**Kick-off: depalletizing robot arm**

Our customers are integrators who build carton-picking cells for parcel and grocery warehouses. Lifting boxes off mixed pallets by hand injures people, and the work is hard to staff. We will offer a floor-standing six-axis robot arm with a vacuum gripper, ready to connect to a cell. Plan for 300 a year.

**Work**
- Payload 50 kg at the tool flange, gripper included. Reach 2,061 mm from the swivel axis to the wrist centre.
- Boxes weigh up to 35 kg and stand up to 400 mm high. With the gripper pointing down, the arm picks box tops from 250 to 1,450 mm above the floor, 1.7 m out from the swivel axis.
- Pallet and conveyor lie up to 180° apart. With another tool and no suction hose, the arm should swivel 320° or more.
- The three main axes turn at 150°/s or faster.

**Grip**
- The cell's blower gives 15 m³/h at 0.3 bar below atmosphere, through a hose 70 mm across.
- With its face covered, the gripper holds three times the heaviest box. It keeps its suction with half the face open.

**Place**
- Footprint on the floor within 850 mm square, M20 anchors. Complete machine under 900 kg.
- Carton dust, 5 to 40 °C, IP54.
- The tool flange follows ISO 9409-1-80-6-M8, since integrators bring their own tools.
- Following ISO 10218-1, mechanical stops on the three main axes must halt the loaded arm from full speed. No axis may drop when power fails.
- Cabinet, amplifiers and blower stand apart and belong to the cell.

**Money and means**
- Works cost no more than €28,000.
- We build industrial machinery. Tooling has to pay for itself at this volume, and we have no machine that finishes hardened gear teeth.

**Design reasoning**

**1. Turn the pallet into loads**

The payload weighs 50 × 9.81 = 490 N. With the arm stretched and the gripper pointing down, it hangs 1.916 m from the shoulder and 1.046 m from the elbow, which makes 940 and 513 N m before the arm's own weight. With a 400 mm box, the load's centre lies at most 175 + 166 + 200 = 541 mm from the bend axis. Held level, that is 265 N m, which then adds to the shoulder's and the elbow's loads too.

**2. Raise the shoulder by 600 mm**

The shoulder sits 540 mm above the base's underside. Bolted to the floor and fully stretched 1.7 m out, the arm would bring the pad to only 540 + 1,120 − 341 = 1,319 mm, short of 1,450. A welded pedestal 600 mm high cures that, and costs less than longer links, which would load the main drives. Its foot is 760 mm square with anchors at 660. The shoulder's peak torque pulls each of two anchors with 7,100 / (0.66 × 2) = 5.4 kN.

**3. One lower arm, beside the centre plane**

The links are 870 and 1,025 mm, with a 145 mm shoulder offset and a 210 mm elbow rise: 145 + 870 + √(1,025² + 210²) = 2,061 mm.

A forked lower arm would load its joints evenly, but needs a second leg and second bearings. The single arm's shank runs 203 mm off centre, so the weight of a centred payload twists it with only 490 × 0.203 = 100 N m. The reducers' own main bearings carry the joints, and the motors sit on the open side.

**4. Keep the wrist motors at the elbow**

Motors at the wrist would save two long shafts. Their stators, windings, rotors and brakes alone weigh about 3 × 3.93 = 11.8 kg. About 1 m further out than at the elbow, they would add 11.8 × 9.81 × 1.0 = 116 N m at the shoulder. So the three motors sit on a plate above the elbow. Roll turns the forearm itself through a hollow reducer. Bend turns a 33 mm tube through it, and twist a 17 mm shaft inside that tube. Bevel gears take both round the wrist.

The twist shaft runs at 60 × 59 = 3,540 rpm. A needle bearing near its rear end lifts its whirling speed to an estimated 4,700 rpm, still to be tested.

The forearm narrows to 70 mm outside and 41 mm inside, so that the fork can swing 125°. At the bend drive's peak this neck bears (750 + 490 × 0.14) N m / 29,700 mm³ = 28 MPa. Sand-cast A356 in temper T6 has a fatigue strength of about 60 MPa; the notch where the neck meets the head has still to be worked out.

**5. Match each drive to its load**

| Axis | Needs | Rated torque |
|---|---|---|
| Swivel | acceleration only | 1,960 N m (reducer's limit) |
| Shoulder | 940 to 1,205 N m + links | 23.5 × 141 × 0.86 = 2,850 N m |
| Elbow | 513 to 778 N m + links | 8.3 × 161 × 0.86 = about 1,145 N m |
| Roll | 133 N m at 30° tilt | 300 N m |
| Bend | 265 N m + wrist | 5.4 × 80 × 0.7 = about 300 N m |
| Twist | 52 N m, box 150 mm off centre | 190 N m |

Cycloidal reducers give high ratios in bought units that also carry and seal the main joints. The fastest main motor, the elbow's, turns at 178 / 6 × 161 = 4,780 rpm against its limit of 5,000. Every motor has a spring-applied brake. The shoulder's holds 43 × 141 = 6,060 N m, twice the rated torque.

**6. Leave the swivel's middle to the cables**

A motor on the swivel axis would push the harness outside, where a full turn would wind it up. The motor stands behind the axis instead and drives a hollow reducer. The 22 mm trunk rises through a 60 mm acetal liner and twists along about half a metre.

A fixed stop would take too much of the turn. Two 60 mm bumpers, a 40 mm lug and a 40 mm striker at radius 200 use up 57°, which leaves 303°. A pivoted lever, thrown from one rest to the other by the turret's striker, allows ±180° and an overrun of 1°.

**7. Iron below, aluminium above**

Base, turret and lower arm are iron, where stiffness matters and weight costs less torque. From the elbow outward the housings are A356 aluminium, since iron would weigh 2.6 times as much out where each kilogram loads the shoulder. Bearings pressed into aluminium are at least 0.04% of their diameter tight, so that they still grip 40 K warmer.

**8. Two motor frames for six axes**

The cost aim decides this. A frame for each axis would need 18 patterns for housings, shields and brake covers. Two frames need six, and one encoder cap and board fit all. Stack lengths of 80, 50 and 40 mm set the torque.

**9. A gripping face that tolerates gaps**

A few large cups would lose suction over a missing box. A foam pad with 45 cells gives 45 × 929 mm² × 0.03 N/mm² = 1,250 N. Each cell draws through a 1.2 mm hole, which passes about 0.56 m³/h when open, so half the face, 22 cells, leaks about 12 m³/h.

**10. Lead the hose, and pay for it in wrist travel**

The hose lies in a 280° trough round the base, passes an arc on the turret, and runs through two holders to the gripper. The hose's free length limits the joints. With the gripper on, the controller holds swivel to ±100°, roll and bend to ±30° and twist to ±90° about the picking pose. It also holds the shoulder to 125° forward, which keeps the lower arm off the trough.

**Making**

- Links, large housings and motor castings: sand castings. At 300 a year patterns pay where dies don't. The shapes need draft, stock on milled faces and cores held at open ends.
- Shafts: turned, with ground seats.
- Spur gears: hobbed with 0.04 mm left on each flank and hardened; an outside shop hones them.
- Pedestal, guides, panels and brackets: laser-cut, some bent or welded. Guide rails: rolled tube.
- Bought: reducers, stators and rotors, brakes, bevel gears, bearings, seals, connectors, valve box, hose fittings.

**Assembly and service**

1. Weld the pedestal; build the motors on the bench.
2. Bolt turret, swivel reducer and base together from below, then set them on the pedestal.
3. Fit the swivel motor, shoulder drive, lower arm and finished elbow.
4. Fit the forearm, then the long shafts. Shims set the bevel gears.
5. Fit the rear gears, motor plate and wrist motors, then the wrist.
6. Fit the brackets, lay the harness and close its clips; fit panel and battery hatch last.
7. Add guides, holders and gripper.

Motors unbolt from outside, gear rooms have grease ports, and the turn counters' cells come out with their hatch. Bumpers are changed after a crash.

**Check against the brief**

None of the changes called for below is in the model yet: it still has the present buffers, bumpers and shoulder stop, and the shorter hose and tool cables, and it lacks the grommet.

- Reach: met, 2,061 mm.
- Payload: to be tested. With the gripper down, the shoulder has 2,850 − 940 = 1,910 N m left for its own links, and the elbow 1,145 − 513 = 632. With the load held out level, only 1,645 and 367 N m remain, and the bend drive has 300 − 265 = 35 for the wrist itself, so the links and the wrist must be weighed.
- Box tops at 1.7 m: met, from below 50 to about 1,640 mm.
- Swivel: met, 200° with the hose and 360° without.
- Speed: met by the ratings, 178°/s or more.
- Grip: met by calculation, 1,250 N against 1,030. Suction with half the face open: to be tested.
- Footprint: met, 760 mm square at the floor, with M20 anchors. From 640 mm up, the hose trough is 1,030 mm across.
- Mass: met, an estimated 790 kg.
- Flange: met, six M8 on an 80 mm circle, 100 mm outside, with a 50 mm bore and an 8 mm pin hole.
- IP54: missed inside the base. The pedestal's top plate has no hole in its middle, since one would open the base toward the floor. But the cable liner is open at the top, so dust can reach the battery board. Before release a rubber grommet must close the liner's lower end, round the harness and between the cores; whether the trunk bears its 180° of twist in the 0.43 m left between grommet and upper clip has to be tested. Elsewhere to be tested, as is the temperature range.
- Brakes: on every axis; holding to be tested.
- Stops: missed at the shoulder and the elbow. The shoulder's buffer takes an estimated 1,270 J, an overrun at about 115°/s; full speed brings about 3,000 J, which for now controller and brake must absorb. Before release, buffers and seats must be enlarged to take it all, at the cost of some shoulder travel. Forward, the lower arm also strikes the hose trough at about 130°, before its stop at 136°; that stop must move back too, until it halts the arm short of the trough, even with its buffer crushed, and the controller's 125° must come down ahead of it. The elbow's bumper has half the volume of the shoulder's buffer, so it takes only about 600 J. The payload alone, held out in line with the forearm, brings ½ × 50 × 1.58² × 3.11² = 600 J, and the forearm and rotor add to that, so this bumper must be enlarged too. The swivel is to be tested: with the gripper stretched out, its bumper is expected to crush flat. Before release it needs a longer stroke, worked out from the stretched arm's energy and kept clear of the striker's path, which may use some of the 40° of turn to spare.
- Works cost: not costed. The shared motor frames serve it, but bought parts, castings and labour must be priced and added up against the €28,000 before release.

The main trade-off is the hose. Closer in, the bend limit keeps the pad high: at 1.5 m it gets down to only about 480 mm. Low layers near the robot need a longer hose and longer tool cables.

design.py (build123d, millimetres) builds the pieces and their assembly, and ends with product, the parts list, where each made piece names the folder of its shop programs. Part 1 of 5:

FILE: design.py
"""Six-axis handling arm, 50 kg and 2,061 mm, on a pedestal, with hose guides and a vacuum area gripper."""
import math
from bisect import bisect
from dataclasses import dataclass
from functools import cache
from itertools import accumulate
from types import SimpleNamespace as Sizes

from build123d import *


# ---- Links. In each link's frame X points forward or along the link, Y to the robot's left.
SHOULDER_X, SHOULDER_Z = 145, 540
LOWER_ARM, ELBOW_RISE, FOREARM, WRIST = 870, 210, 1025, 175
SWIVEL, LEAN, ELBOW_ANGLE = -63, 33.5, 0
BEND = 90 - LEAN + ELBOW_ANGLE  # the flange looks straight down
POSE = dict(swivel=SWIVEL, shoulder=LEAN, elbow=ELBOW_ANGLE, roll=0, bend=BEND, twist=90 + SWIVEL)
RANGES = dict(swivel=(-180, 180), shoulder=(-90, 135), elbow=(-80, 206), roll=(-360, 360), bend=(-125, 125), twist=(-360, 360))

# ---- Hard stops of the three main axes; their polyurethane is changed after a crash
OVERRUN = 1  # degrees past the controller's range
BUFFER, HORN_AT = (50, 40), (180, -178, 291)
SWIVEL_BUMPER = Sizes(name="Swivel bumper", wide=70, thick=60, high=40, screw=8, length=35, sunk=18, holes=[(-20, 46), (20, 46)])  # it is struck at y = 0
ELBOW_BUMPER = Sizes(name="Elbow bumper", wide=25, thick=40, high=40, screw=6, length=40, sunk=12, holes=[(0, 29)])
STRIKER_R, STRIKER_HEAD, STRIKER_SHANK, STRIKER_SUNK = 200, (40, 37), (32, 55), 27
LEVER_X, LEVER_L, LEVER_W, LEVER_T, LEVER_REST, STOP_FLOOR = -335, 160, 34, 35, 91, 218
LEVER_NECK, LEVER_HEAD, LEVER_BLEND, LEVER_CORNER = 140, 66, 24, 5  # the lever's flared head stays in the striker's way, even with a bumper crushed
PIVOT_D, PIVOT_L, PIVOT_THREAD, LEVER_PLAY = 25, 80, 27, 0.5  # both faces of the lever are milled, to hold this end play
PIVOT_SUNK = PIVOT_L - LEVER_T - LEVER_PLAY  # the shoulder of the lever's screw stands in a bore, which takes the blow off the thread
TOOTH_R, TOOTH_HALF, BUMPER_R, LUG_R = 135, 7, 123.5, 146  # the lower arm's tooth and half its angle; the bumpers' middle and the lug between them
ZERO_PIN, SWIVEL_ZERO_R, SHOULDER_ZERO, ELBOW_ZERO_R = 8, 200, (8, 194), 140  # each axis has two reamed holes, one in each link, that a gauge lines up to set its zero

# ---- Shop sizes
STOCK, DRAFT, BLEND = 3, 1.5, 6  # on cast faces
LEAD = 0.5  # lead-in chamfer
PLAY, PILOT_PLAY = 0.03, 0.08  # off a sliding seat, and off a pilot in a milled bore
TIGHT = 0.01  # on a pressed seat
PIN_ROOM = 0.5  # over a locating pin that is pressed to the floor of its hole
FLOAT = 0.02  # in the seat of a bearing that slides as its shaft grows
END_PLAY = 0.15  # of a short shaft whose bearings are shut in between two housings
WARM_GRIP, SHRINK_GRIP = 0.0004, 0.0012  # of their diameter, bearings and stators are tight in aluminium, which outgrows them by 0.0004 at 40 K and 0.0007 at 70 K
RUBBER_GRIP = 0.3  # on a seal or cap that is pressed into a bore
BACKLASH, HONING, GEAR_GRADE = 0.1, 0.04, 6  # off each tooth; stock on each flank; ISO 1328
DRILL_POINT = 140
PITCH = {3: 0.5, 4: 0.7, 5: 0.8, 6: 1, 8: 1.25, 10: 1.5, 12: 1.75, 14: 2, 16: 2, 20: 2.5}
CLEAR = {3: 3.4, 4: 4.5, 5: 5.5, 6: 6.6, 8: 9, 10: 11, 12: 13.5, 14: 15.5, 20: 22}
HEAD = {3: (5.5, 2.5), 4: (7, 3), 5: (8.5, 4), 6: (10, 5), 8: (13, 6), 10: (16, 8), 12: (18, 10), 14: (21, 12), 20: (30, 17)}  # ISO 4762: head, key
KEY = {3: (3, 1.8, 1.4, 0.2), 4: (4, 2.5, 1.8, 0.2), 5: (5, 3, 2.3, 0.3), 6: (6, 3.5, 2.8, 0.3), 10: (8, 5, 3.3, 0.5)}  # DIN 6885 by width: height, depth in shaft, in hub, chamfer
KEY_GRIP = 0.02  # a shaft's keyway is P9, and grips its key
CIRCLIP = {12: (11.5, 1, 3.3, 1.8, 1.7, 3.2, 2.6), 15: (14.3, 1, 3.6, 2.2, 1.7, 3.4, 3.3), 30: (28.6, 1.5, 5, 3.5, 2, 4, 4.2), 50: (47, 2, 6.9, 5.1, 2.5, 5, 6.3)}  # DIN 471: groove, thickness, lug, back, hole, lug width, gap
BORE_RING = {21: (21.6, 1, 1.75), 47: (49.5, 1.75, 4.4), 65: (66.2, 1.5, 2.3)}  # by bore: groove, thickness, back; 47 is DIN 472, the others are snap rings SB
BORE_LUG = (6.4, 2.5, 7.3)  # DIN 472 47: lug, hole, gap
SHIM = 0.5  # shims are picked in steps of 0.05 to set the mitres' backlash
BEARING = {6801: (12, 21, 5), 6901: (12, 24, 6), 6001: (12, 28, 8), 6202: (15, 35, 11), 6203: (17, 40, 12), 6204: (20, 47, 14), 6005: (25, 47, 12), 6207: (35, 72, 17),
           6806: (30, 42, 7), 6906: (30, 47, 9), 6810: (50, 65, 7), 6010: (50, 80, 16), 6812: (60, 78, 10), 6820: (100, 125, 13)}
RADIAL_PLAY = {6204: " C3", 6207: " C3", 6801: " C4", 6901: " C4", 6001: " C4", 6202: " C4", 6906: " C4", 6810: " C4", 6812: " C4"}  # where both rings are pressed

# ---- Pedestal
PEDESTAL_H = 600
TOP_W, TOP_T, TOP_CORNER = 530, 22, 24
FOOT_W, PLATE_T, ANCHOR_PITCH = 760, 20, 660  # foot plate and anchor holes
WALL_TOP, WALL_T, WALL_LEAN = 440, 10, 5.5

# ---- Base
BASE_W, BASE_FOOT, BASE_H = 455, 27, 222
LEVER_Z = BASE_H + 1  # the stop lever's boss holds it clear of the rim
BOX_W, BOX_H, BOX_X, BOX_WINDOW = 280, 140, -BASE_W / 2 - 153, (232, 92)  # connector box
DECK_Z, DECK_T = 176, 24
CLIP_X, CLIP_Z, CLIP_WALL = -196, 96, 36  # the harness's clip in the connector box
EARTH_BOLT = (-160, -200)
PANEL_T, HATCH_T, COVER_T, GASKET_T = 4, 6, 2, 1.5
PLATE_X, PLATE_Z = 200, 146

# ---- Turret
TURRET_D, TURRET_Z, TURRET_DECK = 450, 262, 340
BEAD_RIM = (268, 290, 298)  # foot, crest and top of the bead round the turret
SWIVEL_MOTOR_Z, GEAR_ROOM_Z = 478, 326
PINION_BEARING_Z = 368  # it steadies the swivel's long pinion
DRUM_D, SHOULDER_SEAT, SHOULDER_PAD, SHOULDER_CLOCK = 356, -28, 36, 25
TUBE_D, TUBE_BORE, TUBE_FLANGE, TUBE_RING_Z, TUBE_TOP = 80, 72, 104, DECK_Z + 8, GEAR_ROOM_Z + 26  # cable tube through the swivel
LINER_BORE, LINER_ENDS, LINER_LIPS = 60, (142, 372), (5, 9)  # its liner keeps the harness off the steel and off both castings

# ---- Lower arm: rows of x, y0, y1, z0 (front), z1 (back), fullness, parting
ARM_ROWS = [(-146, -205, -110, -146, 146, 4.5, 0), (20, -207, -110, -144, 146, 4.5, 0), (105, -215, -110, -126, 138, 4.5, 0), (195, -226, -112, -100, 128, 4.5, 0),
            (285, -240, -116, -82, 120, 4.5, 0), (375, -254, -128, -72, 113, 4.5, 0), (470, -262, -143, -72, 104, 4.5, 0), (580, -264, -144, -72, 101, 4.5, 0),
            (690, -262, -144, -68, 104, 4.5, 0), (785, -242, -141, -82, 106, 4.5, 0), (862, -172, -106, -100, 105, 4.5, 0), (974, -140, -102, -100, 104, 4.5, 0)]
ARM_WALL, ARM_HOLE_D = 12, 62
ARM_HOLES = [(317, -120, 22), (609, -144, 18)]
ARM_PAD_Y, ARM_PADS = -270, (345, 625)  # harness pads on the far side
ARM_HOLDER = (672, -208, 116)
ARM_BOSSES = {"shoulder": (212, -103, 72), "elbow": (LOWER_ARM - ELBOW_ZERO_R, -130, 30)}  # x, y and width of the bosses of the zero holes
HUB_PILOT, HUB_DISH, HUB_FLOOR = 4, 6, (26, 22)  # at the shoulder, at the elbow
COLLAR_D, COLLAR_DEPTH, COLLAR_SLANT, COLLAR_BLEND = 196, 48, 40, 4  # it joins the elbow's hub to the shank all round, and ends on a slant inside it

# ---- Elbow housing
ELBOW_D, ELBOW_SEAT, ELBOW_PAD = 240, -32, 24
MOTOR_X, CASE_X, CASE_FLOOR, NOSE_X, CASE_TOP = 100, 116, 188, 322, ELBOW_RISE + 187
CASE_ROWS = [(0, 109, 204, 110, 122, 402), (66, 111, 201, 113, 123, 399), (100, 112, 196, 117, 124, 338), (130, 112.7, 182, 122, 126, 280), (138, 113, 170, 128, 130, 268)]  # y, x0, x1, z0, foot of the face, z1
SIDE_MOTOR_DROP = 8  # degrees below the forearm axis
NECK_ROWS = [(-76, 50, -24, 140, 188), (0, 50, -36, 174, 232), (6, 50, -35, 173.5, 231)]  # y, back, foot, x of its throat and of its chin
BUTTRESS_ROWS = [(2, 78, -30, 173, 230), (76, 80, 50, 166, 188)]
NECK_TOP, NECK_BLEND = 96, 18  # the hollow under the motor plate
NECK_CORE, NECK_CORE_W = [(150, 170, 8), (150, 100, 40), (99, 64, 10), (113, 33, 10), (182, 104, 20), (182, 170, 8)], 60  # it makes the neck a box
BRACKET_Y = -88

# ---- Forearm and wrist
FOREARM_OUTLINE = [(69, 396, 20), (59, 450, 200), (48, 520, 200), (47, 820, 150), (35, 885, 150)]  # radius, x, blend
FOREARM_PADS, FOREARM_PAD_Z = (586, 787), 58
FOREARM_RIB, RIB_W = [(398, 40), (402, 76, 6), (550, 46), (550, 40)], 14
HEAD_D, HEAD_Y, HEAD_FRONT, HEAD_FLAT, HEAD_BORE = 104, 46, 40, 50, 62
RING_D, RING_Y, CHEEK_R, CHEEK_Y, FORK_X, POCKET_X = 168, -64, 54, 110, 90, 76
RING_BLEND, SLOT_BLENDS = 20, (4, 24)  # where the fork's bridge meets its ring: at the rim, and in the slot, from beside the head to its mouth
NOSE_D, NOSE_END = 142, 116
TRUNNION_PILOT, TRUNNION_END, TRUNNION_COLLAR, SUPPORT_Y = 34, 67.5, 64, 55.5  # the collar keeps the fork's support bearing in its seat
FLANGE_D, FLANGE_BORE, FLANGE_PCD, FLANGE_T = 100, 50, 80, 20  # ISO 9409-1-80-6-M8

# ---- Gears: module, teeth
SWIVEL_PINION, CENTRE_WHEEL, CENTRE_SUN = (2, 36), (2, 124), (2, 60)
SHOULDER_PINION, ELBOW_PINION = (1.5, 18), (1, 17)
ROLL_PINION, ROLL_WHEEL, WRIST_GEAR = (2, 44), (2, 78), (2, 34)
TRANSFER_GEAR, IDLER_GEAR = (1.5, 22), (1.5, 34)
BEND_MITRE = Sizes(module=2, teeth=28, face=8, bore=30, hub=42, collar=3, back=44, toe=24.1, start=20, key=4)
TWIST_MITRE = Sizes(module=1.5, teeth=20, face=6, bore=12, hub=20, collar=1.5, back=27, toe=11.9, start=9, key=4)
TWIST_WHEEL_X, TWIST_HUB_X, BEND_WHEEL_X, ROLL_WHEEL_X, SLEEVE_X = 120, 136, 144, 170, 163

# ---- Reducers: z = 0 is the back of the case's flange, and the output looks along +z
SWIVEL_RV = Sizes(d=340, flange=36, body=296, back=18, front=76, out=260, high=86, pcd=318, n=16, screw=12, bore=82, out_screw=14, crank=(2, 40), sun=CENTRE_SUN, ratio=35)
SHOULDER_RV = Sizes(d=325, flange=34, body=284, back=20, front=62, out=250, high=72, pcd=304, n=16, screw=12, bore=56, out_screw=12, crank=(1.5, 63), sun=SHOULDER_PINION, ratio=141)
ELBOW_RV = Sizes(d=221, flange=26, body=186, back=16, front=44, out=168, high=54, pcd=204, n=12, screw=10, bore=38, out_screw=8, crank=(1, 68), sun=ELBOW_PINION, ratio=161)
ROLL_RV = Sizes(d=170, flange=50, body=136, back=10, front=54, out=126, high=58, pcd=154, n=12, screw=8, bore=64, out_screw=8, spigot=80, shaft=44, key=5, ratio=45)
BEND_RV = Sizes(d=164, flange=22, body=130, back=6, front=36, out=104, high=40, pcd=148, n=12, screw=6, bore=46, out_screw=6, spigot=64, shaft=20, key=6, ratio=79)
TWIST_RV = Sizes(d=130, flange=28, body=104, back=8, front=34, out=94, high=39, pcd=117, n=12, screw=6, bore=30, out_screw=6, spigot=50, shaft=14, key=5, ratio=59)
SPIGOT, CORD = 3, 2  # height of an output's spigot; O-ring cord

# ---- Motors: z = 0 is the flange's face, and the encoder is at +z
LARGE = Sizes(name="Large", flange=180, body=172, lobe=112, pilot=114.3, pcd=200, bolt=12, tie=(76, 44), tie_screw=6, stator=160, gap=116, rotor=42, front=6207, rear=6005, spring=(39.2, 46.6, 0.6),
              seal=(35, 52, 7), end=32, tip=-70, key=(10, 32), end_screw=8, brake=120, brake_room=150, brake_bore=20, brake_key=(6, 14), socket=20, plug=26, socket_flange=36, socket_y=-30, leads=66, connector="M23 6")
SMALL = Sizes(name="Small", flange=130, body=124, lobe=80, pilot=110, pcd=145, bolt=8, tie=(53, 30), tie_screw=5, stator=106, gap=70, rotor=25, front=6204, rear=6203, spring=(33.2, 39.6, 0.5),
              seal=(20, 35, 7), end=16, tip=-55, key=(5, 20), end_screw=6, brake=78, brake_room=106, brake_bore=14, brake_key=(5, 12), socket=16, plug=21, socket_flange=30, socket_y=-22, leads=43, connector="M17 6")
MOTOR_FLANGE, MOTOR_PILOT, SHAFT_SHOULDER = 16, 4, -18
FRONT_BEARING_Z, MOTOR_FLOOR, STACK_Z, WINDING, REAR_BEARING_Z = 6, 23, 25, 10, 108
LONG_STACK, SWIVEL_STACK, WRIST_STACK = 80, 50, 40  # shoulder and elbow hold the arm up all day: their long stacks give the rated torque at 14 kPa in the air gap
WEB_Z = STACK_Z + LONG_STACK + WINDING + 2  # the floor of the shield's recess for the rear end windings
SHIELD_Z, JOINT_Z, BRAKE_Z, BRAKE_H, SOCKET_Z, COVER_Z = 116, 123.5, 126, 36, 150, 174
SOCKET_T, SOCKET_PILOT = 2.5, 3  # the power socket's flange, and the pilot under it
SPRING_H = 2.2  # the wave washer behind the rear bearing as fitted; it is 3.5 high when free
CAP_D, CAP_H, BOARD_D, BOARD_PCD, BOARD_T, STANDOFF = 90, 34, 62, 50, 1.6, 6
BATTERY_BOARD, BATTERY_HOLES = (58, 42), [(-25, -17), (25, -17)]

# ---- Hose guides
RAIL_D, RAIL_WALL, STRAP_W, STRAP_T, FOOT_T = 20, 2, 40, 6, 8
OUTER_RAIL, BOTTOM_RAIL, INNER_RAIL = (505, 160), (470, 58), (360, 158)  # radius, height over the pedestal
TROUGH_ARC, STRAP_STEP, STRAP_Z = 280, 45, 40
GUIDE_R, GUIDE_X, GUIDE_ARC, GUIDE_T = 470, 55, (-9, 86), 10
GUIDE_SPOKES, GUIDE_HOOPS, HOOP_H = (0, 72), (4, 42, 84), 118
GUIDE_TAIL = (50, 30, 32)  # the rail's end is bent down: radius, angle, and the straight on each side
HOSE_D, HOLDER_D, HOLDER_BORE, HOLDER_W, HOLDER_H = 70, 108, 86, 44, 118
SPACER_T, SHELF_T, SHELF_HOLDER = 3, 10, (92, -30)
SHELF_Z = CASE_TOP + SPACER_T

# ---- Gripper: z = 0 is the flange's face
ADAPTER, ADAPTER_T, ADAPTER_PILOT = (220, 200), 10, 5
POST_D, POST_H, POST_PITCH = 20, 105, (186, 176)
LID, LID_T, CHAMBER, CHAMBER_H, FLOOR_T, PAD, PAD_T = (270, 440), 5, (232, 430), 15, 8, (232, 400), 20
RISER_Y, RISER_D, RISER_BORE, PORT_Z, RISER_H = -176, 82, 46, 118, 171


# ---- Places
X, Y, Z = Vector(1, 0, 0), Vector(0, 1, 0), Vector(0, 0, 1)


def facing(way, at=(0, 0, 0), x_dir=None):
    return Plane(origin=at, x_dir=x_dir or (Y if abs(way.X) > 0.9 else X), z_dir=way)


def polar(radius, angle):
    return radius * math.cos(math.radians(angle)), radius * math.sin(math.radians(angle))


def on(plane, points, z=0):
    return [plane.from_local_coords((x, y, z)) for x, y in points]


def bolt_circle(pcd, count, start=None):
    return [polar(pcd / 2, (180 / count if start is None else start) + k * 360 / count) for k in range(count)]


def corners(width, depth, x=0, y=0):
    return [(x + i * width / 2, y + j * depth / 2) for i, j in ((-1, -1), (1, -1), (1, 1), (-1, 1))]


def blunt(points, radius):
    return [(x, y, radius) for x, y in points]


def centres(gear, mate):
    return gear[0] * (gear[1] + mate[1]) / 2


# ---- Sketches
def outline(points):
    """A polygon; a third number rounds that corner."""
    with BuildSketch() as sketch:
        with BuildLine():
            Polyline(*[p[:2] for p in points], close=True)
        make_face()
        for x, y, radius in (p for p in points if len(p) == 3):
            fillet(sketch.vertices().sort_by_distance((x, y, 0))[0], radius)
    return sketch.sketch


def rounded_box(x0, x1, y0, y1, radius):
    return outline([(x0, y0, radius), (x1, y0, radius), (x1, y1, radius), (x0, y1, radius)])


def disc(d, x=0, y=0):
    with BuildSketch() as sketch:
        with Locations((x, y)):
            Circle(d / 2)
    return sketch.sketch


def stepped(start, outside, inside=()):
    """Half section of a turned piece from steps of (diameter, z at its end), with a lead-in on every outer corner but those of screw holes."""
    def side(steps):
        return [p for (d, z), z0 in zip(steps, [start, *[z for _, z in steps]]) for p in ((d / 2, z0), (d / 2, z))]
    ring, points = [Vector(p) for p in side(outside) + side(inside or [(0, outside[-1][1])])[::-1]], []
    for k, (before, p, after) in enumerate(zip(ring[-1:] + ring, ring, ring[1:] + ring[:1])):
        a, b = p - before, after - p
        broken = p.X > (5.5 if k >= 2 * len(outside) else 0) and a.cross(b).Z > 0 and min(a.length, b.length) > 3 * LEAD
        points += [p - a.normalized() * LEAD, p + b.normalized() * LEAD] if broken else [p]
    return [(p.X, p.Y) for p in points]


def gap_angle(module, count, radius):
    """Half the angle of an involute gap at that radius, in degrees."""
    pitch, pressure = module * count / 2, math.radians(20)
    here = math.acos(min(pitch * math.cos(pressure) / radius, 1))
    return math.degrees(math.pi / (2 * count) + BACKLASH / (2 * pitch) + math.tan(here) - here - math.tan(pressure) + pressure)


@cache
def tooth_gaps(module, count):
    """What the hob takes from a blank; a gap lies on +x."""
    root, tip = module * (count / 2 - 1.25), module * (count / 2 + 1.05)
    foot = root + 0.38 * module
    start = max(foot, module * count / 2 * math.cos(math.radians(20)))
    wide, turn = gap_angle(module, count, foot), math.degrees(0.36 * module / root)
    flank = [(r, gap_angle(module, count, r)) for r in (start, 0.6 * start + 0.4 * tip, tip)]
    blend = [(root, wide - turn), (root + 0.1 * module, wide - 0.35 * turn), (foot, wide)]
    with BuildSketch() as gap:
        with BuildLine():
            for hand in (1, -1):
                ThreePointArc(*[polar(r, hand * a) for r, a in blend])
                if start > foot:
                    Line(polar(foot, hand * wide), polar(start, hand * wide))
                ThreePointArc(*[polar(r, hand * a) for r, a in flank])
            for r, a in (blend[0], flank[-1]):
                ThreePointArc(polar(r, a), (r, 0), polar(r, -a))
        make_face()
    with BuildSketch() as gaps:
        with PolarLocations(0, count):
            add(gap.sketch)
    return gaps.sketch


# ---- Bodies
def revolved(points, plane=Plane.XY):
    """A half section of (radius, z) turned about the plane's normal."""
    with BuildPart() as part:
        with BuildSketch(Plane(plane.origin, plane.x_dir, -plane.y_dir)):
            add(outline(points))
        revolve(axis=Axis(plane.origin, plane.z_dir))
    return part.part


def rod(d, z0, z1, plane=Plane.XY):
    return revolved([(0, z0), (d / 2, z0), (d / 2, z1), (0, z1)], plane)


def slab(sketch, z0, z1, plane=Plane.XY):
    with BuildPart() as part:
        with BuildSketch(plane.offset(z0)):
            add(sketch)
        extrude(amount=z1 - z0)
    return part.part


def tapered(sections, plane=Plane.XY):
    """A ruled loft through (z, sketch) pairs."""
    with BuildPart() as part:
        for z, sketch in sections:
            with BuildSketch(plane.offset(z)):
                add(sketch)
        loft(ruled=True)
    return part.part


def lean(height):
    return abs(height) * math.tan(math.radians(DRAFT))


def pad(x0, x1, y0, y1, radius, heights, plane=Plane.XY):
    """A cast pad that is widest on the plane and has draft toward each of the heights."""
    return tapered([(z, rounded_box(x0 + lean(z), x1 - lean(z), y0 + lean(z), y1 - lean(z), radius)) for z in sorted({0, *heights})], plane)


def boss(d, height, plane):
    return revolved([(0, 0), (d / 2 + lean(height), 0), (d / 2, height), (0, height)], plane)


def roofed(shape, at, way, pull, half):
    """The shape ended by stock over a face that stands square to the parting: draft makes a shallow roof of it."""
    rise = min(lean(half), 4)
    with BuildPart() as part:
        add(shape)
        for side in (1, -1):
            split(bisect_by=Plane(Vector(at) + way * min(STOCK + rise, 5.8), z_dir=way + pull * side * rise / half), keep=Keep.BOTTOM)
    return part.part


# ---- Machined features: each is stated once, for the model, its screws and its program
@dataclass
class Cut:
    kind: str  # face, seat, pocket, groove, drill, ream, tap or keyway
    at: list  # points on the finished face
    way: Vector  # out of the metal
    d: float
    depth: float = 0
    over: float = 0  # metal above the face that goes too
    length: float = 0  # of an oblong face or a keyway
    island: float = 0  # a spigot that a face leaves standing
    rise: float = 0  # that spigot's height
    bore: float = 0  # in which a groove lies
    bevel: float = 0  # round a pocket's mouth
    pitch: float = 0
    jig: bool = False  # in a jig the drill has a point of 118 degrees, and the reamer goes down to it

    def __post_init__(self):
        self.at = [Vector(p) for p in (self.at if isinstance(self.at, list) else [self.at])]
        if self.kind == "tap":
            self.pitch = self.pitch or PITCH[self.d]

    @property
    def drill(self):
        """Diameter and full depth of the drilled hole."""
        return {"tap": (round(self.d - self.pitch + 0.01, 1), self.depth + 2 * self.pitch), "ream": (self.d - 0.2, self.depth + 1)}.get(self.kind, (self.d, self.depth))

    @property
    def slot(self):
        return self.d - KEY_GRIP

    def room(self):
        r = self.d / 2
        if self.kind == "keyway":
            with BuildSketch() as slot:
                SlotOverall(self.length, self.slot, rotation=90)
            return slab(slot.sketch, -self.depth, 1)
        if self.kind == "face" and self.length:
            return slab(outline(corners(self.length, self.d)), 0, self.over)
        if self.kind == "face":
            edge = self.island / 2
            middle = [(0, self.rise), (edge - LEAD, self.rise), (edge, self.rise - LEAD), (edge, 0)] if edge else [(0, 0)]
            return revolved([*middle, (r, 0), (r, self.over), (0, self.over)])
        if self.kind == "seat":
            return revolved([(0, -self.depth), (r, -self.depth), (r, -LEAD), (r + LEAD, 0), (0, 0)])
        if self.bevel:
            return revolved([(0, -self.depth), (r, -self.depth), (r, -self.bevel), (r + self.bevel + self.over, self.over), (0, self.over)])
        if self.kind in ("pocket", "groove"):
            return rod(self.d, -self.depth, self.over)
        core, deep = self.drill
        tip, end = (118, deep) if self.jig else (DRILL_POINT, self.depth)
        step = [(core / 2, -end)] * (end < deep) + [(r, -end)] * (core < self.d)
        return revolved([(0, -deep - core / 2 / math.tan(math.radians(tip / 2))), (core / 2, -deep), *step, (r, self.over), (0, self.over)])


def machine(cuts):
    """Takes the features from the piece that is being built."""
    for cut in cuts.values():
        room = cut.room()
        with Locations(*[facing(cut.way, p).location for p in cut.at]):
            add(room, mode=Mode.SUBTRACT)


def faced(at, way, d, over=12, **more):
    return Cut("face", at, way, d, over=over, **more)


def warm_seat(number):
    """A seat in aluminium, which still grips at 40 K."""
    _, d, width = BEARING[number]
    return d - math.ceil(100 * d * WARM_GRIP) / 100, width


def ring_groove(bore, held, way):
    """The groove of the ring that holds a face in a bore."""
    groove, thick, _ = BORE_RING[bore]
    return Cut("groove", Vector(held) + way * thick, way, groove, thick + 0.1, bore=bore)


def floating_seat(number, room):
    _, d, width = BEARING[number]
    return d + FLOAT, width + room


def sealed_pilot(bore, groove, end):
    """Steps of a pilot whose O-ring is squeezed by 20%."""
    return [(bore - PILOT_PLAY, groove - 0.7 * CORD), (bore - 1.6 * CORD, groove + 0.7 * CORD), (bore - PILOT_PLAY, end)]


def keyway(shaft, z, width, length):
    return Cut("keyway", (shaft / 2, 0, z), X, width, KEY[width][1], length=length)


def hub_keyway(bore, width, z0, z1):
    top = bore / 2 + KEY[width][2]
    return slab(outline(corners(top, width, top / 2)), z0, z1)


def counterbored(name, at, way, screw, sunk, through):
    return {name + " counterbores": Cut("pocket", at, way, HEAD[screw][0] + 1.5, sunk), name: Cut("drill", [Vector(p) - way * sunk for p in at], way, CLEAR[screw], through - sunk + 0.5)}


def motor_seat(name, mount, size, thread):
    return {name + " pilot": Cut("seat", mount.origin, mount.z_dir, size.pilot, MOTOR_PILOT + 1), name + " screws": Cut("tap", on(mount, bolt_circle(size.pcd, 4)), mount.z_dir, size.bolt, thread)}


def reducer_seat(name, mount, unit, thread):
    return {name + " pilot": Cut("seat", mount.origin, mount.z_dir, unit.body, unit.back + 2), name + " screws": Cut("tap", on(mount, bolt_circle(unit.pcd, unit.n)), mount.z_dir, unit.screw, thread)}


def grease_ports(name, at, way, wall):
    """Inlet and outlet of a gear room."""
    return {name + " spots": faced(at, way, 18, 14), name + " ducts": Cut("drill", at, way, 5, wall), name: Cut("tap", at, way, 6, 10)}


def zero_hole(at, way, jig=True):
    return Cut("ream", at, way, ZERO_PIN, 7, over=1, jig=jig)


def output_pins(unit):
    """The spigot centres an output of the wrist; one diamond pin clocks it, and carries the torque that its screws' friction doesn't."""
    return [polar(43, 60)] if unit is BEND_RV else [polar(34, 15)] if unit is TWIST_RV else []


def output_holes(unit):
    """The screws of a reducer's output; a solid carrier has them in three groups between its cranks."""
    if unit is SHOULDER_RV or unit is ELBOW_RV:
        outer, inner = (108, 82) if unit is SHOULDER_RV else (72, 55)
        return [polar(r, group + a) for group in (60, 180, 300) for r, a in ((outer, -18), (outer, 0), (outer, 18), (inner, 9), (inner, -9))]
    if unit is BEND_RV or unit is TWIST_RV:
        radius, angles = (43, (45, 75, 105, 135)) if unit is BEND_RV else (38, (50, 70, 110, 130))
        return [polar(radius, half + a) for half in (0, 180) for a in angles]
    return bolt_circle(215, 12) if unit is SWIVEL_RV else bolt_circle(104, 10)


# ---- Sculpted bodies
def slice_outline(x, y0, y1, z0, z1, n, mid, slope, side):
    """The outline across X at x: y0 to y1 wide at height mid, z0 to z1 high. n: 2 an ellipse, 3 full, 6 nearly square; (above, below) if they differ. Both halves lean in from mid by slope, the draft."""
    y, half, edges = (y0 + y1) / 2, (y1 - y0) / 2, []
    for high, power in zip((z1 - mid, z0 - mid), n if isinstance(n, tuple) else (n, n)):
        if abs(high) < 1e-6:
            edges.append(Edge.make_line((x, y1, mid), (x, y0, mid)))
            continue
        lean = min(slope * abs(high), 0.6 * half)
        turns = [k * math.pi / 400 for k in range(401)]
        rise = [abs(math.sin(t)) ** (2 / power) if 0 < k < 400 else 0 for k, t in enumerate(turns)]
        fine = [Vector(x, y + (half - lean * r) * math.copysign(abs(math.cos(t)) ** (2 / power), math.cos(t)), mid + high * r) for t, r in zip(turns, rise)]
        run = [0, *accumulate((b - a).length for a, b in zip(fine, fine[1:]))]
        spots = [(bisect(run, s := run[-1] * k / 12) - 1, s) for k in range(1, 12)]
        points = [fine[0], *(fine[i] + (fine[i + 1] - fine[i]) * ((s - run[i]) / (run[i + 1] - run[i])) for i, s in spots), fine[-1]]
        ways = [Vector(0, -lean, way * high).normalized() * (run[-1] / 12) for way in (1, -1)]
        edges.append(Edge.make_spline(points, ways, parameters=list(range(13)), scale=False))
    return Wire([edges[side < 0], Edge.make_line((x, y0, mid), (x, y1, mid))] if side else edges)


def rounded(s, depth, how):
    """Rows that close the end s over depth: a "dome", a barrel about "y" or "z" (which narrows at its tip, for draft), or "flat" with an edge of that radius."""
    x, y0, y1, z0, z1, n, mid = s
    y, out = (y0 + y1) / 2, []
    for f in (0.12, 0.2, 0.3, 0.4, 0.5, 0.6, 0.7, 0.8, 0.87, 0.93, 0.97, 0.99, 1):
        fy, fz = {"dome": (f, f), "y": (1, f), "z": (f, 1 - (1 - f) ** 4 * 1.3), "flat": (1, 1)}[how]
        edge = abs(depth) * (1 - f) * (how == "flat")
        out.append((x + depth * (1 - math.sqrt(1 - f * f)), y + (y0 - y) * fy + edge, y + (y1 - y) * fy - edge, mid + (z0 - mid) * fz + edge, mid + (z1 - mid) * fz - edge, n, mid))
    return out


def even(rows):
    """Rows at even steps, on curves that pass through the given ones and never overshoot them: a loft through uneven sections bulges."""
    flat = [(*r[:5], *(r[5] if isinstance(r[5], tuple) else (r[5], r[5])), r[6]) for r in rows]
    steps = [math.hypot(b[0] - a[0], max(abs(v - u) for u, v in zip(a[1:5], b[1:5]))) for a, b in zip(flat, flat[1:])]
    rates = [[(v - u) / h for u, v in zip(a, b)] for a, b, h in zip(flat, flat[1:], steps)]
    slopes = [rates[0], *([2 * p * q / (p + q) if p * q > 0 else 0 for p, q in zip(a, b)] for a, b in zip(rates, rates[1:])), rates[-1]]
    out, count = [], min(max(round(sum(steps) / 15), 20), 40)
    for i in range(count):
        s, k = i * sum(steps) / (count - 1), 0
        while k < len(steps) - 1 and s > steps[k]:
            s, k = s - steps[k], k + 1
        t, h = s / steps[k], steps[k]
        r = [(1 + 2 * t) * (1 - t) ** 2 * a + t * (1 - t) ** 2 * h * p + t * t * (3 - 2 * t) * b + t * t * (t - 1) * h * q for a, b, p, q in zip(flat[k], flat[k + 1], slopes[k], slopes[k + 1])]
        out.append((*r[:5], (r[5], r[6]), r[7]))
    return out


def laid(rows, wall, start, end, past):
    rows = [(*r[:5], r[5] if len(r) > 5 else 2.5, r[6] if len(r) > 6 else (r[3] + r[4]) / 2) for r in rows]
    if wall:
        slope = lambda k, i: (rows[min(k + 1, len(rows) - 1)][i] - rows[max(k - 1, 0)][i]) / (rows[min(k + 1, len(rows) - 1)][0] - rows[max(k - 1, 0)][0])
        rows = [(r[0], *(r[i] + wall * math.hypot(1, slope(k, i)) * (1 if i % 2 else -1) for i in range(1, 5)), *r[5:]) for k, r in enumerate(rows)]
    for way, how in ((1, start), (-1, end)):
        first, rest = (rows[0], rows[1:]) if way > 0 else (rows[-1], rows[-2::-1])
        first = (first[0] + way * (wall if how else -past * bool(wall)), *first[1:])
        rows = ((rounded(first, way * max(how[0] - wall, 1), how[1]) if how else [first]) + rest)[::way]
    return even(rows)


def lofted_body(rows, wall=0.0, start=None, end=None, side=0, past=1.0, draft=1.5, at=Plane.XY):
    """A smooth solid along X through rows (x, y0, y1, z0, z1, n, mid); n and mid may be left off; mid = z0 (a flat bottom) is for solid bodies with square or dome ends only.
    start, end: (depth, "dome", "y", "z" or "flat") closes that end inside the first or last x, round or with an edge radius, and the next row lies further in than depth; None cuts it square and leaves it open.
    With wall: the room inside, which runs past an open end. side: 1 or -1 gives only what lies above or below mid; a room then reaches 1 past it, so that a half shell is the one less the other. at: where X, Y and Z lie."""
    rows = [(*r[:6], r[6] - side * bool(wall)) for r in laid(rows, wall, start, end, past)]
    near = [(rows[max(k - 1, 0)], rows[min(k + 1, len(rows) - 1)]) for k in range(len(rows))]
    steep = [min(math.hypot(1, max(abs(b[1] - a[1]), abs(b[2] - a[2])) / (b[0] - a[0])), 4) for a, b in near]
    return Solid.make_loft([at * slice_outline(*r, math.tan(math.radians(draft)) * s, side) for r, s in zip(rows, steep)])


# ---- Base
BASE_BOLTS = corners(385, 320) + corners(230, 400)
BASE_DOWELS = [(195, -115), (195, 115)]
PANEL_FACE = facing((-X).rotate(Axis.Y, DRAFT), (BOX_X + lean(BOX_H / 2 + STOCK), 0, BOX_H / 2), -Y)
PANEL_SCREWS = corners(250, 114) + [(14, -57), (14, 57)]
PLATE_FACE, PLATE_SCREWS = facing(X.rotate(Axis.Y, -DRAFT), (PLATE_X - lean(PLATE_Z + STOCK), 0, PLATE_Z)), [(-58, 0), (58, 0)]
CLIP_FACE = facing((-Y).rotate(Axis.X, -DRAFT), (CLIP_X, lean(CLIP_Z + STOCK) - BOX_W / 2, CLIP_Z), (-Z).rotate(Axis.X, -DRAFT))
# The turret's striker throws the stop lever over from one rest to the other, so that the swivel has more than a full turn between its stops
STRIKE = Vector(polar(STRIKER_R, RANGES["swivel"][0] - OVERRUN)) - X * LEVER_X
LEVER_THROW = math.degrees(math.atan2(STRIKE.Y, STRIKE.X) + math.asin((LEVER_W + STRIKER_HEAD[0]) / 2 / STRIKE.length))
LEVER_RESTS = [Pos(LEVER_X, 0, STOP_FLOOR) * Rot(0, 0, hand * LEVER_THROW) * Pos(LEVER_REST, hand * LEVER_W / 2) * Rot(0, 0, 90 - 90 * hand) for hand in (-1, 1)]


def bumper_screws(bumper, places, way):
    return Cut("tap", [(place * Pos(*p)).position for place in places for p in bumper.holes], way, bumper.screw, bumper.length + bumper.sunk - bumper.high + 3)


BASE_CUTS = {
    "underside": faced(((BOX_X + BASE_W / 2) / 2, 0, 0), -Z, BASE_W + 16, length=BASE_W / 2 - BOX_X + 16),
    "deck underside": faced((0, 0, DECK_Z - DECK_T), -Z, 244, 5),
    "carrier screws": Cut("drill", on(Plane.XY, output_holes(SWIVEL_RV), DECK_Z - DECK_T), -Z, CLEAR[14], DECK_T + 1),
    "bolts": Cut("drill", on(Plane.XY, BASE_BOLTS), -Z, CLEAR[20], BASE_FOOT + 1),
    "dowels": Cut("ream", on(Plane.XY, BASE_DOWELS), -Z, 12, 18),
    "pivot boss": faced((LEVER_X, 0, LEVER_Z), Z, 80),
    "pivot seat": Cut("seat", (LEVER_X, 0, LEVER_Z), Z, PIVOT_D, PIVOT_SUNK),
    "lever pivot": Cut("tap", (LEVER_X, 0, LEVER_Z - PIVOT_SUNK), Z, 20, PIVOT_THREAD + 4),
    "bumper screws": bumper_screws(SWIVEL_BUMPER, LEVER_RESTS, Z),
    "swivel zero": zero_hole((*polar(SWIVEL_ZERO_R, 195), STOP_FLOOR), Z, jig=False),  # with the turret 90 degrees to the left
    "rim": faced((0, 0, BASE_H), Z, 380, 24),
    "deck": faced((0, 0, DECK_Z + HUB_PILOT), Z, 300, 5),
    "carrier pilot": Cut("seat", (0, 0, DECK_Z + HUB_PILOT), Z, SWIVEL_RV.out, HUB_PILOT),
    "tube seat": Cut("seat", (0, 0, DECK_Z), Z, TUBE_FLANGE, 4),
    "bolt spots": faced(on(Plane.XY, BASE_BOLTS + [EARTH_BOLT], BASE_FOOT), Z, 36, 5),
    "earth bolt": Cut("tap", (*EARTH_BOLT, BASE_FOOT), Z, 8, 14),
    "panel screws": Cut("tap", on(PANEL_FACE, PANEL_SCREWS), PANEL_FACE.z_dir, 6, 12),
    "clip screw": Cut("drill", CLIP_FACE.origin, CLIP_FACE.z_dir, CLEAR[6], CLIP_WALL + 1),
    "plate screws": Cut("tap", on(PLATE_FACE, PLATE_SCREWS), PLATE_FACE.z_dir, 4, 8),
}


def stop_pad():
    """The block over the connector box that carries the stop lever"""
    half = [(LEVER_X - 43, 50), (LEVER_X - 4, 134), (-214, 170), (-214, 108), (-140, 90)]
    with BuildPart() as block:
        with BuildSketch(Plane.XY.offset(-STOCK)):
            add(outline(blunt([(x, -y) for x, y in half] + half[::-1], 8)))
        extrude(amount=STOP_FLOOR + STOCK, taper=DRAFT)
    return block.part


def base_skin():
    parting = Plane.XY.offset(-STOCK)
    with BuildPart() as skin:
        add(pad(-BASE_W / 2, BASE_W / 2, -BASE_W / 2, BASE_W / 2, 36, [BASE_FOOT + 2 * STOCK], parting))
        fillet(skin.edges().group_by(Axis.Z)[-1], 4)
        add(revolved([(0, 20), (208, 20), (194.5, 40, 14), (181, BASE_H + STOCK), (0, BASE_H + STOCK)]))
        fillet(skin.edges(Select.NEW), BLEND)
        add(pad(BOX_X, -100, -BOX_W / 2, BOX_W / 2, 6, [BOX_H + STOCK], parting))
        fillet(skin.edges(Select.NEW), BLEND)
        add(pad(120, PLATE_X, -76, 76, 8, [174], parting))
        add(stop_pad())
        add(boss(62, LEVER_Z + STOCK - STOP_FLOOR, facing(Z, (LEVER_X, 0, STOP_FLOOR))))
        for rest in LEVER_RESTS:  # the lugs behind the bumpers
            add(pad(-40, 40, SWIVEL_BUMPER.thick, SWIVEL_BUMPER.thick + 40, 6, [SWIVEL_BUMPER.high], Plane(rest).offset(-1)))
            fillet(skin.edges(Select.NEW), 2)
    return skin.part


def base_core():
    with BuildPart() as core:
        under, above = DECK_Z - DECK_T - STOCK, DECK_Z + HUB_PILOT + STOCK
        add(revolved([(0, -50), (176, -50), (180, -STOCK), (168, under, 12), (38, under), (38, above), (171, above, 4), (171, BASE_H + STOCK), (187, BASE_H + STOCK), (187, 290), (0, 290)]))
        add(slab(outline(blunt(corners(*BOX_WINDOW), 10)), -260, 20, facing(-X, PANEL_FACE.origin)))
        add(slab(rounded_box(LEVER_X + 32, -200, -92, 92, 20), BOX_H / 2, STOP_FLOOR - 30))
        add(rod(30, -CLIP_WALL, 0, CLIP_FACE), mode=Mode.SUBTRACT)
    return core.part


def make_base():
    with BuildPart() as base:
        add(base_skin())
        add(base_core(), mode=Mode.SUBTRACT)
        machine(BASE_CUTS)
    return base.part


# ---- Turret
SWIVEL_SEAT = facing(-Z, (0, 0, TURRET_Z))
SWIVEL_MOUNT = facing(Z, (-centres(SWIVEL_PINION, CENTRE_WHEEL), 0, SWIVEL_MOTOR_Z), -X)
DRUM = facing(Y, (SHOULDER_X, 0, SHOULDER_Z))
SHOULDER_FACE = facing(-Y, (SHOULDER_X, SHOULDER_SEAT, SHOULDER_Z))
SHOULDER_MOUNT = facing(Y, (SHOULDER_X, SHOULDER_PAD, SHOULDER_Z), (-X).rotate(Axis.Y, SHOULDER_CLOCK))
DRUM_RIM = SHOULDER_SEAT - SHOULDER_RV.high + HUB_PILOT + 3
TRUNK_CLIP = (17, 24, 580)  # high over the cable tube, so that the harness has half a metre along the axis to twist in
DECK_CLIPS = {"near deck": Pos(-130, 122, TURRET_DECK) * Rot(0, 0, 100), "far deck": Pos(-130, -122, TURRET_DECK) * Rot(0, 0, 215)}
GUIDE_SCREWS = [polar(188, a) for a in (58, 70, 82)]
SHIPPING_SCREWS = [polar(192, a) for a in (44, 125, -125, -44)]  # for the fork-lift brackets
LOOP_X, LOOP_SCREWS = -57, [(-72, -170), (-42, -180)]
DOG_FACE = facing(-X, (3 - TURRET_D / 2, 0, 298))
DOG_SCREWS = [(0, -15), (0, 15)]
BUFFER_AT = (-84, -130, TURRET_DECK)
HORN_TILT = RANGES["shoulder"][1] + OVERRUN - 90
HORN_FACE = facing(Z.rotate(Axis.X, DRAFT).rotate(Axis.Y, HORN_TILT), HORN_AT, X.rotate(Axis.Y, HORN_TILT))
SIDE_TAB, SIDE_TAB_SCREWS = Plane((*polar(TURRET_D / 2, 70), 300), (*polar(1, 160), 0), (*polar(1, 70), 0)), [(0, -14), (0, 10)]
LUG_FACE, LUG_SCREWS = facing(X, (264, 0, 306)), [(-14, 0), (14, 0)]
TURRET_CUTS = {
    "underside": faced(SWIVEL_SEAT.origin, -Z, TURRET_D + 20),
    **reducer_seat("swivel reducer", SWIVEL_SEAT, SWIVEL_RV, 22),
    "gear bearing seat": Cut("seat", (0, 0, GEAR_ROOM_Z), -Z, *floating_seat(6820, 1)),  # the reducer locates the centre gear along its axis
    "seal seat": Cut("seat", (0, 0, GEAR_ROOM_Z + 14), -Z, 100, 10),
    "striker seat": Cut("seat", (STRIKER_R, 0, TURRET_Z), -Z, STRIKER_SHANK[0], STRIKER_SHANK[1] + 0.5),
    "striker screw": Cut("tap", (STRIKER_R, 0, TURRET_Z + STRIKER_SHANK[1] + 0.5), -Z, 10, 18),
    "drum rim": faced(DRUM.offset(DRUM_RIM).origin, -Y, DRUM_D + 8, 6),
    "drum floor": faced(SHOULDER_FACE.origin, -Y, SHOULDER_RV.d + 3, 5),
    **reducer_seat("shoulder reducer", SHOULDER_FACE, SHOULDER_RV, 20),
    "shoulder motor face": faced(SHOULDER_MOUNT.origin, Y, 250, 8),
    **motor_seat("shoulder motor", SHOULDER_MOUNT, LARGE, 22),
    "trunk boss": faced(TRUNK_CLIP, Y, 34, 5),
    "trunk clip": Cut("tap", TRUNK_CLIP, Y, 6, 12),
    **grease_ports("shoulder grease", on(DRUM, [polar(128, -70), polar(128, 22)], 11), Y, 20),
    "shoulder zero": Cut("ream", (SHOULDER_X + SHOULDER_ZERO[0], 4, SHOULDER_Z + SHOULDER_ZERO[1]), Y, 12, 34),  # with the lower arm upright
    "swivel motor face": faced(SWIVEL_MOUNT.origin, Z, 234),
    **motor_seat("swivel motor", SWIVEL_MOUNT, LARGE, 22),
    "pinion bearing seat": Cut("seat", (SWIVEL_MOUNT.origin.X, 0, PINION_BEARING_Z + BEARING[6010][2]), Z, *floating_seat(6010, 1)),
    "clip spots": faced([(place * Pos(10, 0)).position for place in DECK_CLIPS.values()] + [BUFFER_AT], Z, BUFFER[0], 10),
    "deck clips": Cut("tap", [place.position for place in DECK_CLIPS.values()], Z, 6, 12),
    "bracket spots": faced(on(Plane.XY, GUIDE_SCREWS + LOOP_SCREWS + [(LOOP_X, -196)], TURRET_DECK), Z, 64, 10),
    "guide screws": Cut("tap", on(Plane.XY, GUIDE_SCREWS, TURRET_DECK), Z, 8, 13),
    "loop screws": Cut("tap", on(Plane.XY, LOOP_SCREWS, TURRET_DECK), Z, 8, 14),
    "buffer": Cut("tap", BUFFER_AT, Z, 8, 9),
    "horn buffer": Cut("tap", HORN_FACE.origin, HORN_FACE.z_dir, 8, 9),
    **grease_ports("swivel grease", on(Plane.XY, [(-66, 112), (-20, -128)], TURRET_DECK + 2), Z, 19),
    "shipping screws": Cut("tap", on(Plane.XY, SHIPPING_SCREWS, TURRET_DECK + 3), Z, 12, 33),
    "dog face": faced(DOG_FACE.origin, -X, 110, length=120),
    "lug face": faced(LUG_FACE.origin, X, 70, length=70),
    "lug screws": Cut("tap", on(LUG_FACE, LUG_SCREWS), X, 8, 18),
    "dog screws": Cut("tap", on(DOG_FACE, DOG_SCREWS), -X, 8, 13),
    "side tab screws": Cut("tap", on(SIDE_TAB, SIDE_TAB_SCREWS), SIDE_TAB.z_dir, 8, 21),
    "swivel zero": Cut("ream", (*polar(SWIVEL_ZERO_R, 105), TURRET_DECK + 3), Z, ZERO_PIN, 30),
}


def turret_skin():
    rim, drum, tower = TURRET_D / 2, DRUM_D / 2, facing(Z, (SWIVEL_MOUNT.origin.X, 0, 0))
    seat = revolved([(0, 330), (60, 330), (60, 385, 40), (84, 432, 10), (114, 442, 5), (114, 495), (0, 495)], tower)
    buttress = [(332, 50, 208, -88, 128, 3.2, 0), (362, 52, 222, -87, 84, 3.4, 0), (395, 50, 250, -86, 42, 3.8, 0), (430, 56, 270, -84, 16, 4, 0), (470, 70, 280, -80, 4, 4, 0)]
    horn = tapered([(y, rounded_box(x, 206 - g, TURRET_Z + 1 + g, 330 - g, 6)) for y, x, g in ((40, 20, 0), (30 - HORN_AT[1], 130, 5))], Plane.XZ)
    with BuildPart() as shoulder:
        add(revolved([(0, DRUM_RIM - STOCK), (drum - 2.5, DRUM_RIM - STOCK), (drum, 0), (drum - 3, 8, 8), (134, 14), (0, 14)], DRUM))
        add(pad(-95, 95, -95, 95, 24, [SHOULDER_PAD + STOCK - 4], SHOULDER_MOUNT.offset(4 - SHOULDER_PAD)))
        fillet(shoulder.edges(Select.NEW), BLEND)
    with BuildPart() as bead:  # round the rim, broken for the guide's tab
        add(revolved([(rim - 2, BEAD_RIM[0]), (rim + 4, BEAD_RIM[1], 5), (rim - 2, BEAD_RIM[2])]))
        add(slab(outline(corners(68, 100, SIDE_TAB.origin.X, rim)), TURRET_Z, TURRET_DECK), mode=Mode.SUBTRACT)
    with BuildPart() as skin:
        add(roofed(seat, SWIVEL_MOUNT.origin, Z, Y, 92))
        add(slab(outline(corners(300, LARGE.flange + 4, tower.origin.X)), 320, 500), mode=Mode.INTERSECT)
        add(roofed(revolved([(0, 245), (rim, 245), (rim, TURRET_DECK + 1, 20), (104, 345, 30), (66, 364, 10), (0, 367)]), SWIVEL_SEAT.origin, -Z, Y, rim))
        fillet(skin.edges(Select.NEW), BLEND)
        add(lofted_body(buttress, at=Plane((0, 0, 0), Z, Y)))
        fillet(skin.edges(Select.NEW), BLEND)
        add(shoulder.part)
        add(boss(26, TRUNK_CLIP[1] + STOCK, facing(Y, (TRUNK_CLIP[0], 0, TRUNK_CLIP[2]))))
        fillet(skin.edges(Select.NEW), BLEND)
        add(bead.part)
        add(pad(-16, 32, -212, -165, 8, [-28, 3], DRUM))  # lug of the zero hole
        add(horn.split(HORN_FACE, Keep.BOTTOM))  # seat of the forward buffer
        add(tapered([(y, outline([(200, 268 + g), (268 - g, 282 + g, 10), (268 - g, 330 - g, 10), (200, 338 - g)])) for y, g in ((-30, 1), (0, 0), (30, 1))], Plane.XZ))  # front lug
    return skin.part

def turret_cores():
    tower, seat, width = facing(Z, (SWIVEL_MOUNT.origin.X, 0, 0)), PINION_BEARING_Z, BEARING[6010][2]
    with BuildPart() as gear_room:
        add(revolved([(180, 240), (208, 240), (208, 316, 8), (180, 316, 8)]))
        add(rod(150, 230, 330, tower), mode=Mode.SUBTRACT)
        add(rod(110, 230, 330, facing(Z, (STRIKER_R, 0, 0))), mode=Mode.SUBTRACT)
        add(revolved([(0, 190), (208, 190), (208, 244), (145, 244), (145, GEAR_ROOM_Z, 4), (42, GEAR_ROOM_Z), (42, 380), (0, 380)]))
        add(revolved([(0, 298), (43, 298), (43, seat), (37, seat), (37, seat + width), (43, seat + width), (43, 530), (0, 530)], tower))
        add(slab(outline([(76, -66, 10), (150, -66, 20), (172, -6, 40), (156, 56, 20), (76, 56, 10)]), 304, 358))
    with BuildPart() as drum_room:
        wall, pilot, floor = SHOULDER_RV.d / 2 + 3, SHOULDER_RV.body / 2 - STOCK, -SHOULDER_RV.back - 3
        add(revolved([(0, -120), (32, -120), (32, floor), (pilot, floor), (pilot, STOCK), (wall, STOCK), (wall, 68), (wall - 2, 100), (0, 100)], SHOULDER_FACE))
    return gear_room.part, drum_room.part


def make_turret():
    with BuildPart() as turret:
        add(turret_skin())
        for core in turret_cores():
            add(core, mode=Mode.SUBTRACT)
        machine(TURRET_CUTS)
    return turret.part


# ---- Lower arm
ARM_HUBS = {"shoulder": (facing(Y, (0, SHOULDER_SEAT - SHOULDER_RV.high, 0)), SHOULDER_RV, HUB_FLOOR[0], 141),
            "elbow": (facing(Y, (LOWER_ARM, ELBOW_SEAT - ELBOW_RV.high, 0)), ELBOW_RV, HUB_FLOOR[1], 108)}  # carrier's face, reducer, floor, outer radius
ARM_CLIPS = [(ARM_PADS[0] - 10, ARM_PAD_Y, 20), (ARM_PADS[1] + 10, ARM_PAD_Y, 20)]
DUCT_SCREWS = [(x, ARM_PAD_Y, z) for x in (ARM_PADS[0] + 10, ARM_PADS[1] - 10) for z in (-47, 47)]
REAR_LUG = (210, 248)
REAR_LUG_Z = SHOULDER_Z - TURRET_DECK - BUFFER[1] - polar(REAR_LUG[1] - 4, OVERRUN)[1]
FRONT_PAD = (HORN_FACE.from_local_coords((0, BUFFER[0] / 2, BUFFER[1])) - DRUM.origin).rotate(Axis.Y, -HORN_TILT)  # where the forward buffer first touches
ARM_CUTS = {"core holes": Cut("pocket", ARM_HOLES, Y, ARM_HOLE_D, 28, over=4.5, bevel=4),
            **{end + " zero boss": faced((x, y, 0), Y, d + 22, 6) for end, (x, y, d) in ARM_BOSSES.items()},
            "shoulder zero": Cut("ream", (SHOULDER_ZERO[1], ARM_BOSSES["shoulder"][1], -SHOULDER_ZERO[0]), Y, 12, 12, jig=True),
            "elbow zero": zero_hole((*ARM_BOSSES["elbow"][:2], 0), Y)}
for end, (hub, unit, floor, radius) in ARM_HUBS.items():
    ARM_CUTS |= {end + " hub face": faced(hub.offset(HUB_PILOT).origin, Y, 2 * radius + 8),
                 end + " pilot": Cut("seat", hub.offset(HUB_PILOT).origin, Y, unit.out, HUB_PILOT),
                 end + " pinion room": Cut("pocket", hub.origin, Y, 40, 11),
                 end + " screws": Cut("drill", on(hub, output_holes(unit)), Y, CLEAR[unit.out_screw], floor + 1),
                 end + " screw floor": faced(hub.offset(-floor).origin, -Y, unit.out - 8, 5),
                 end + " grease": Cut("tap", on(hub, [polar(32, 120), polar(32, 240)], HUB_DISH - floor), -Y, 6, floor + 7)}
ARM_CUTS |= {"harness pads": faced([(x, ARM_PAD_Y, 0) for x in ARM_PADS], -Y, 130, length=60),
             "clips": Cut("tap", ARM_CLIPS, -Y, 6, 12),
             "duct screws": Cut("tap", DUCT_SCREWS, -Y, 5, 10),
             "holder boss": faced(ARM_HOLDER, Z, 60, 6),
             "holder screw": Cut("tap", ARM_HOLDER, Z, 10, 18)}


def lower_arm_skin():
    elbow = ARM_HUBS["elbow"][0]
    with BuildPart() as tooth:
        add(rod(2 * TOOTH_R, -40, 10, elbow))
        add(slab(outline([(0, 0), polar(200, -TOOTH_HALF), polar(200, TOOTH_HALF)]), -40, 10, elbow), mode=Mode.INTERSECT)
        add(pad(LOWER_ARM + 40, LOWER_ARM + 160, elbow.origin.Y - 35, elbow.origin.Y + 3, 2, [-30, 30]), mode=Mode.INTERSECT)
    with BuildPart() as skin:
        add(lofted_body(ARM_ROWS, start=(146, "y"), end=(102, "y")))
        for hub, _, _, radius in ARM_HUBS.values():
            add(roofed(revolved([(0, -44), (radius - 30, -44), (radius, -30, 10), (radius, 20), (0, 20)], hub), hub.offset(HUB_PILOT).origin, Y, Z, radius))
        add(rod(COLLAR_D, -110, -20, elbow).split(Plane(elbow.offset(-COLLAR_DEPTH).origin, z_dir=Y.rotate(Axis.Z, COLLAR_SLANT)), Keep.TOP))
        fillet(skin.edges(Select.NEW), COLLAR_BLEND)
        for x in ARM_PADS:
            add(pad(x - 23, x + 23, ARM_PAD_Y - 5, -215, 6, [-57, 57]))
        add(boss(48, ARM_HOLDER[2] + STOCK, facing(Z, (*ARM_HOLDER[:2], 0))))
        fillet(skin.edges(Select.NEW), BLEND)
        add(pad(*REAR_LUG, -168, -106, 8, [REAR_LUG_Z]))  # for the rear buffer
        add(pad(FRONT_PAD.X - 30, FRONT_PAD.X + 36, HORN_AT[1] - 30, HORN_AT[1] + 32, 12, [FRONT_PAD.Z]))  # for the forward buffer
        fillet(skin.edges(Select.NEW), 2)
        for x, y, d in ARM_BOSSES.values():
            add(roofed(revolved([(0, -22), (d / 2 + 12, -22), (d / 2, 0), (d / 2, 10), (0, 10)], facing(Y, (x, y, 0))), (x, y, 0), Y, Z, d / 2))
        add(tooth.part)
    return skin.part


def lower_arm_core():
    rows = [(135, -218, -111, -116, 134, 4.5, 0), *ARM_ROWS[3:9], (760, -248, -144, -74, 104, 4.5, 0)]
    with BuildPart() as core:
        add(lofted_body(rows, ARM_WALL))
        for hub, unit, floor, _ in ARM_HUBS.values():
            add(rod(unit.out - 4, -190, -floor - STOCK, hub))
            add(rod(88, -190, HUB_DISH - floor, hub))
        add(rod(56, 100, 150, facing(X, (0, -166, 0))))
        add(rod(50, 740, 810, facing(X, (0, -190, 0))))
    return core.part


def make_lower_arm():
    with BuildPart() as arm:
        add(lower_arm_skin())
        add(lower_arm_core(), mode=Mode.SUBTRACT)
        machine(ARM_CUTS)
    return arm.part


# ---- Elbow housing and motor plate
ELBOW_FACE, ELBOW_MOUNT = facing(-Y, (0, ELBOW_SEAT, 0)), facing(Y, (0, ELBOW_PAD, 0), -X)
ELBOW_RIM = ELBOW_SEAT - ELBOW_RV.high + HUB_PILOT + 3
ROLL_AXIS = facing(X, (0, 0, ELBOW_RISE))
ROLL_FACE, SLEEVE_BEARING_X = ROLL_AXIS.offset(NOSE_X), CASE_FLOOR + 4
PINION_AT = {"roll": (0, centres(ROLL_PINION, ROLL_WHEEL)), "bend": polar(centres(WRIST_GEAR, WRIST_GEAR), -SIDE_MOTOR_DROP), "twist": polar(centres(WRIST_GEAR, WRIST_GEAR), 180 + SIDE_MOTOR_DROP)}
WRIST_MOUNTS = {axis: facing(-X, on(ROLL_AXIS, [at], MOTOR_X)[0], Z if axis == "twist" else Y) for axis, at in PINION_AT.items()}
CASE_SCREWS = [(hand * y, z) for hand in (1, -1) for y, z in ((99, -75), (110, 69), (76, 125), (33, 177))]
CASE_DOWELS = [(-88, 90), (88, 90)]
SHELF_SCREWS = corners(28, 104, 158)
BRACKET_SCREWS = [(236, ELBOW_RISE), (268, ELBOW_RISE)]
RIM_FACE, EAR_T = facing(-Y, (0, ELBOW_RIM, 0)), 48
BUMPER_ANGLES = [270 - end + hand * (180 - OVERRUN - TOOTH_HALF) for end, hand in zip(RANGES["elbow"], (-1, 1))]  # where the lower arm's tooth meets them
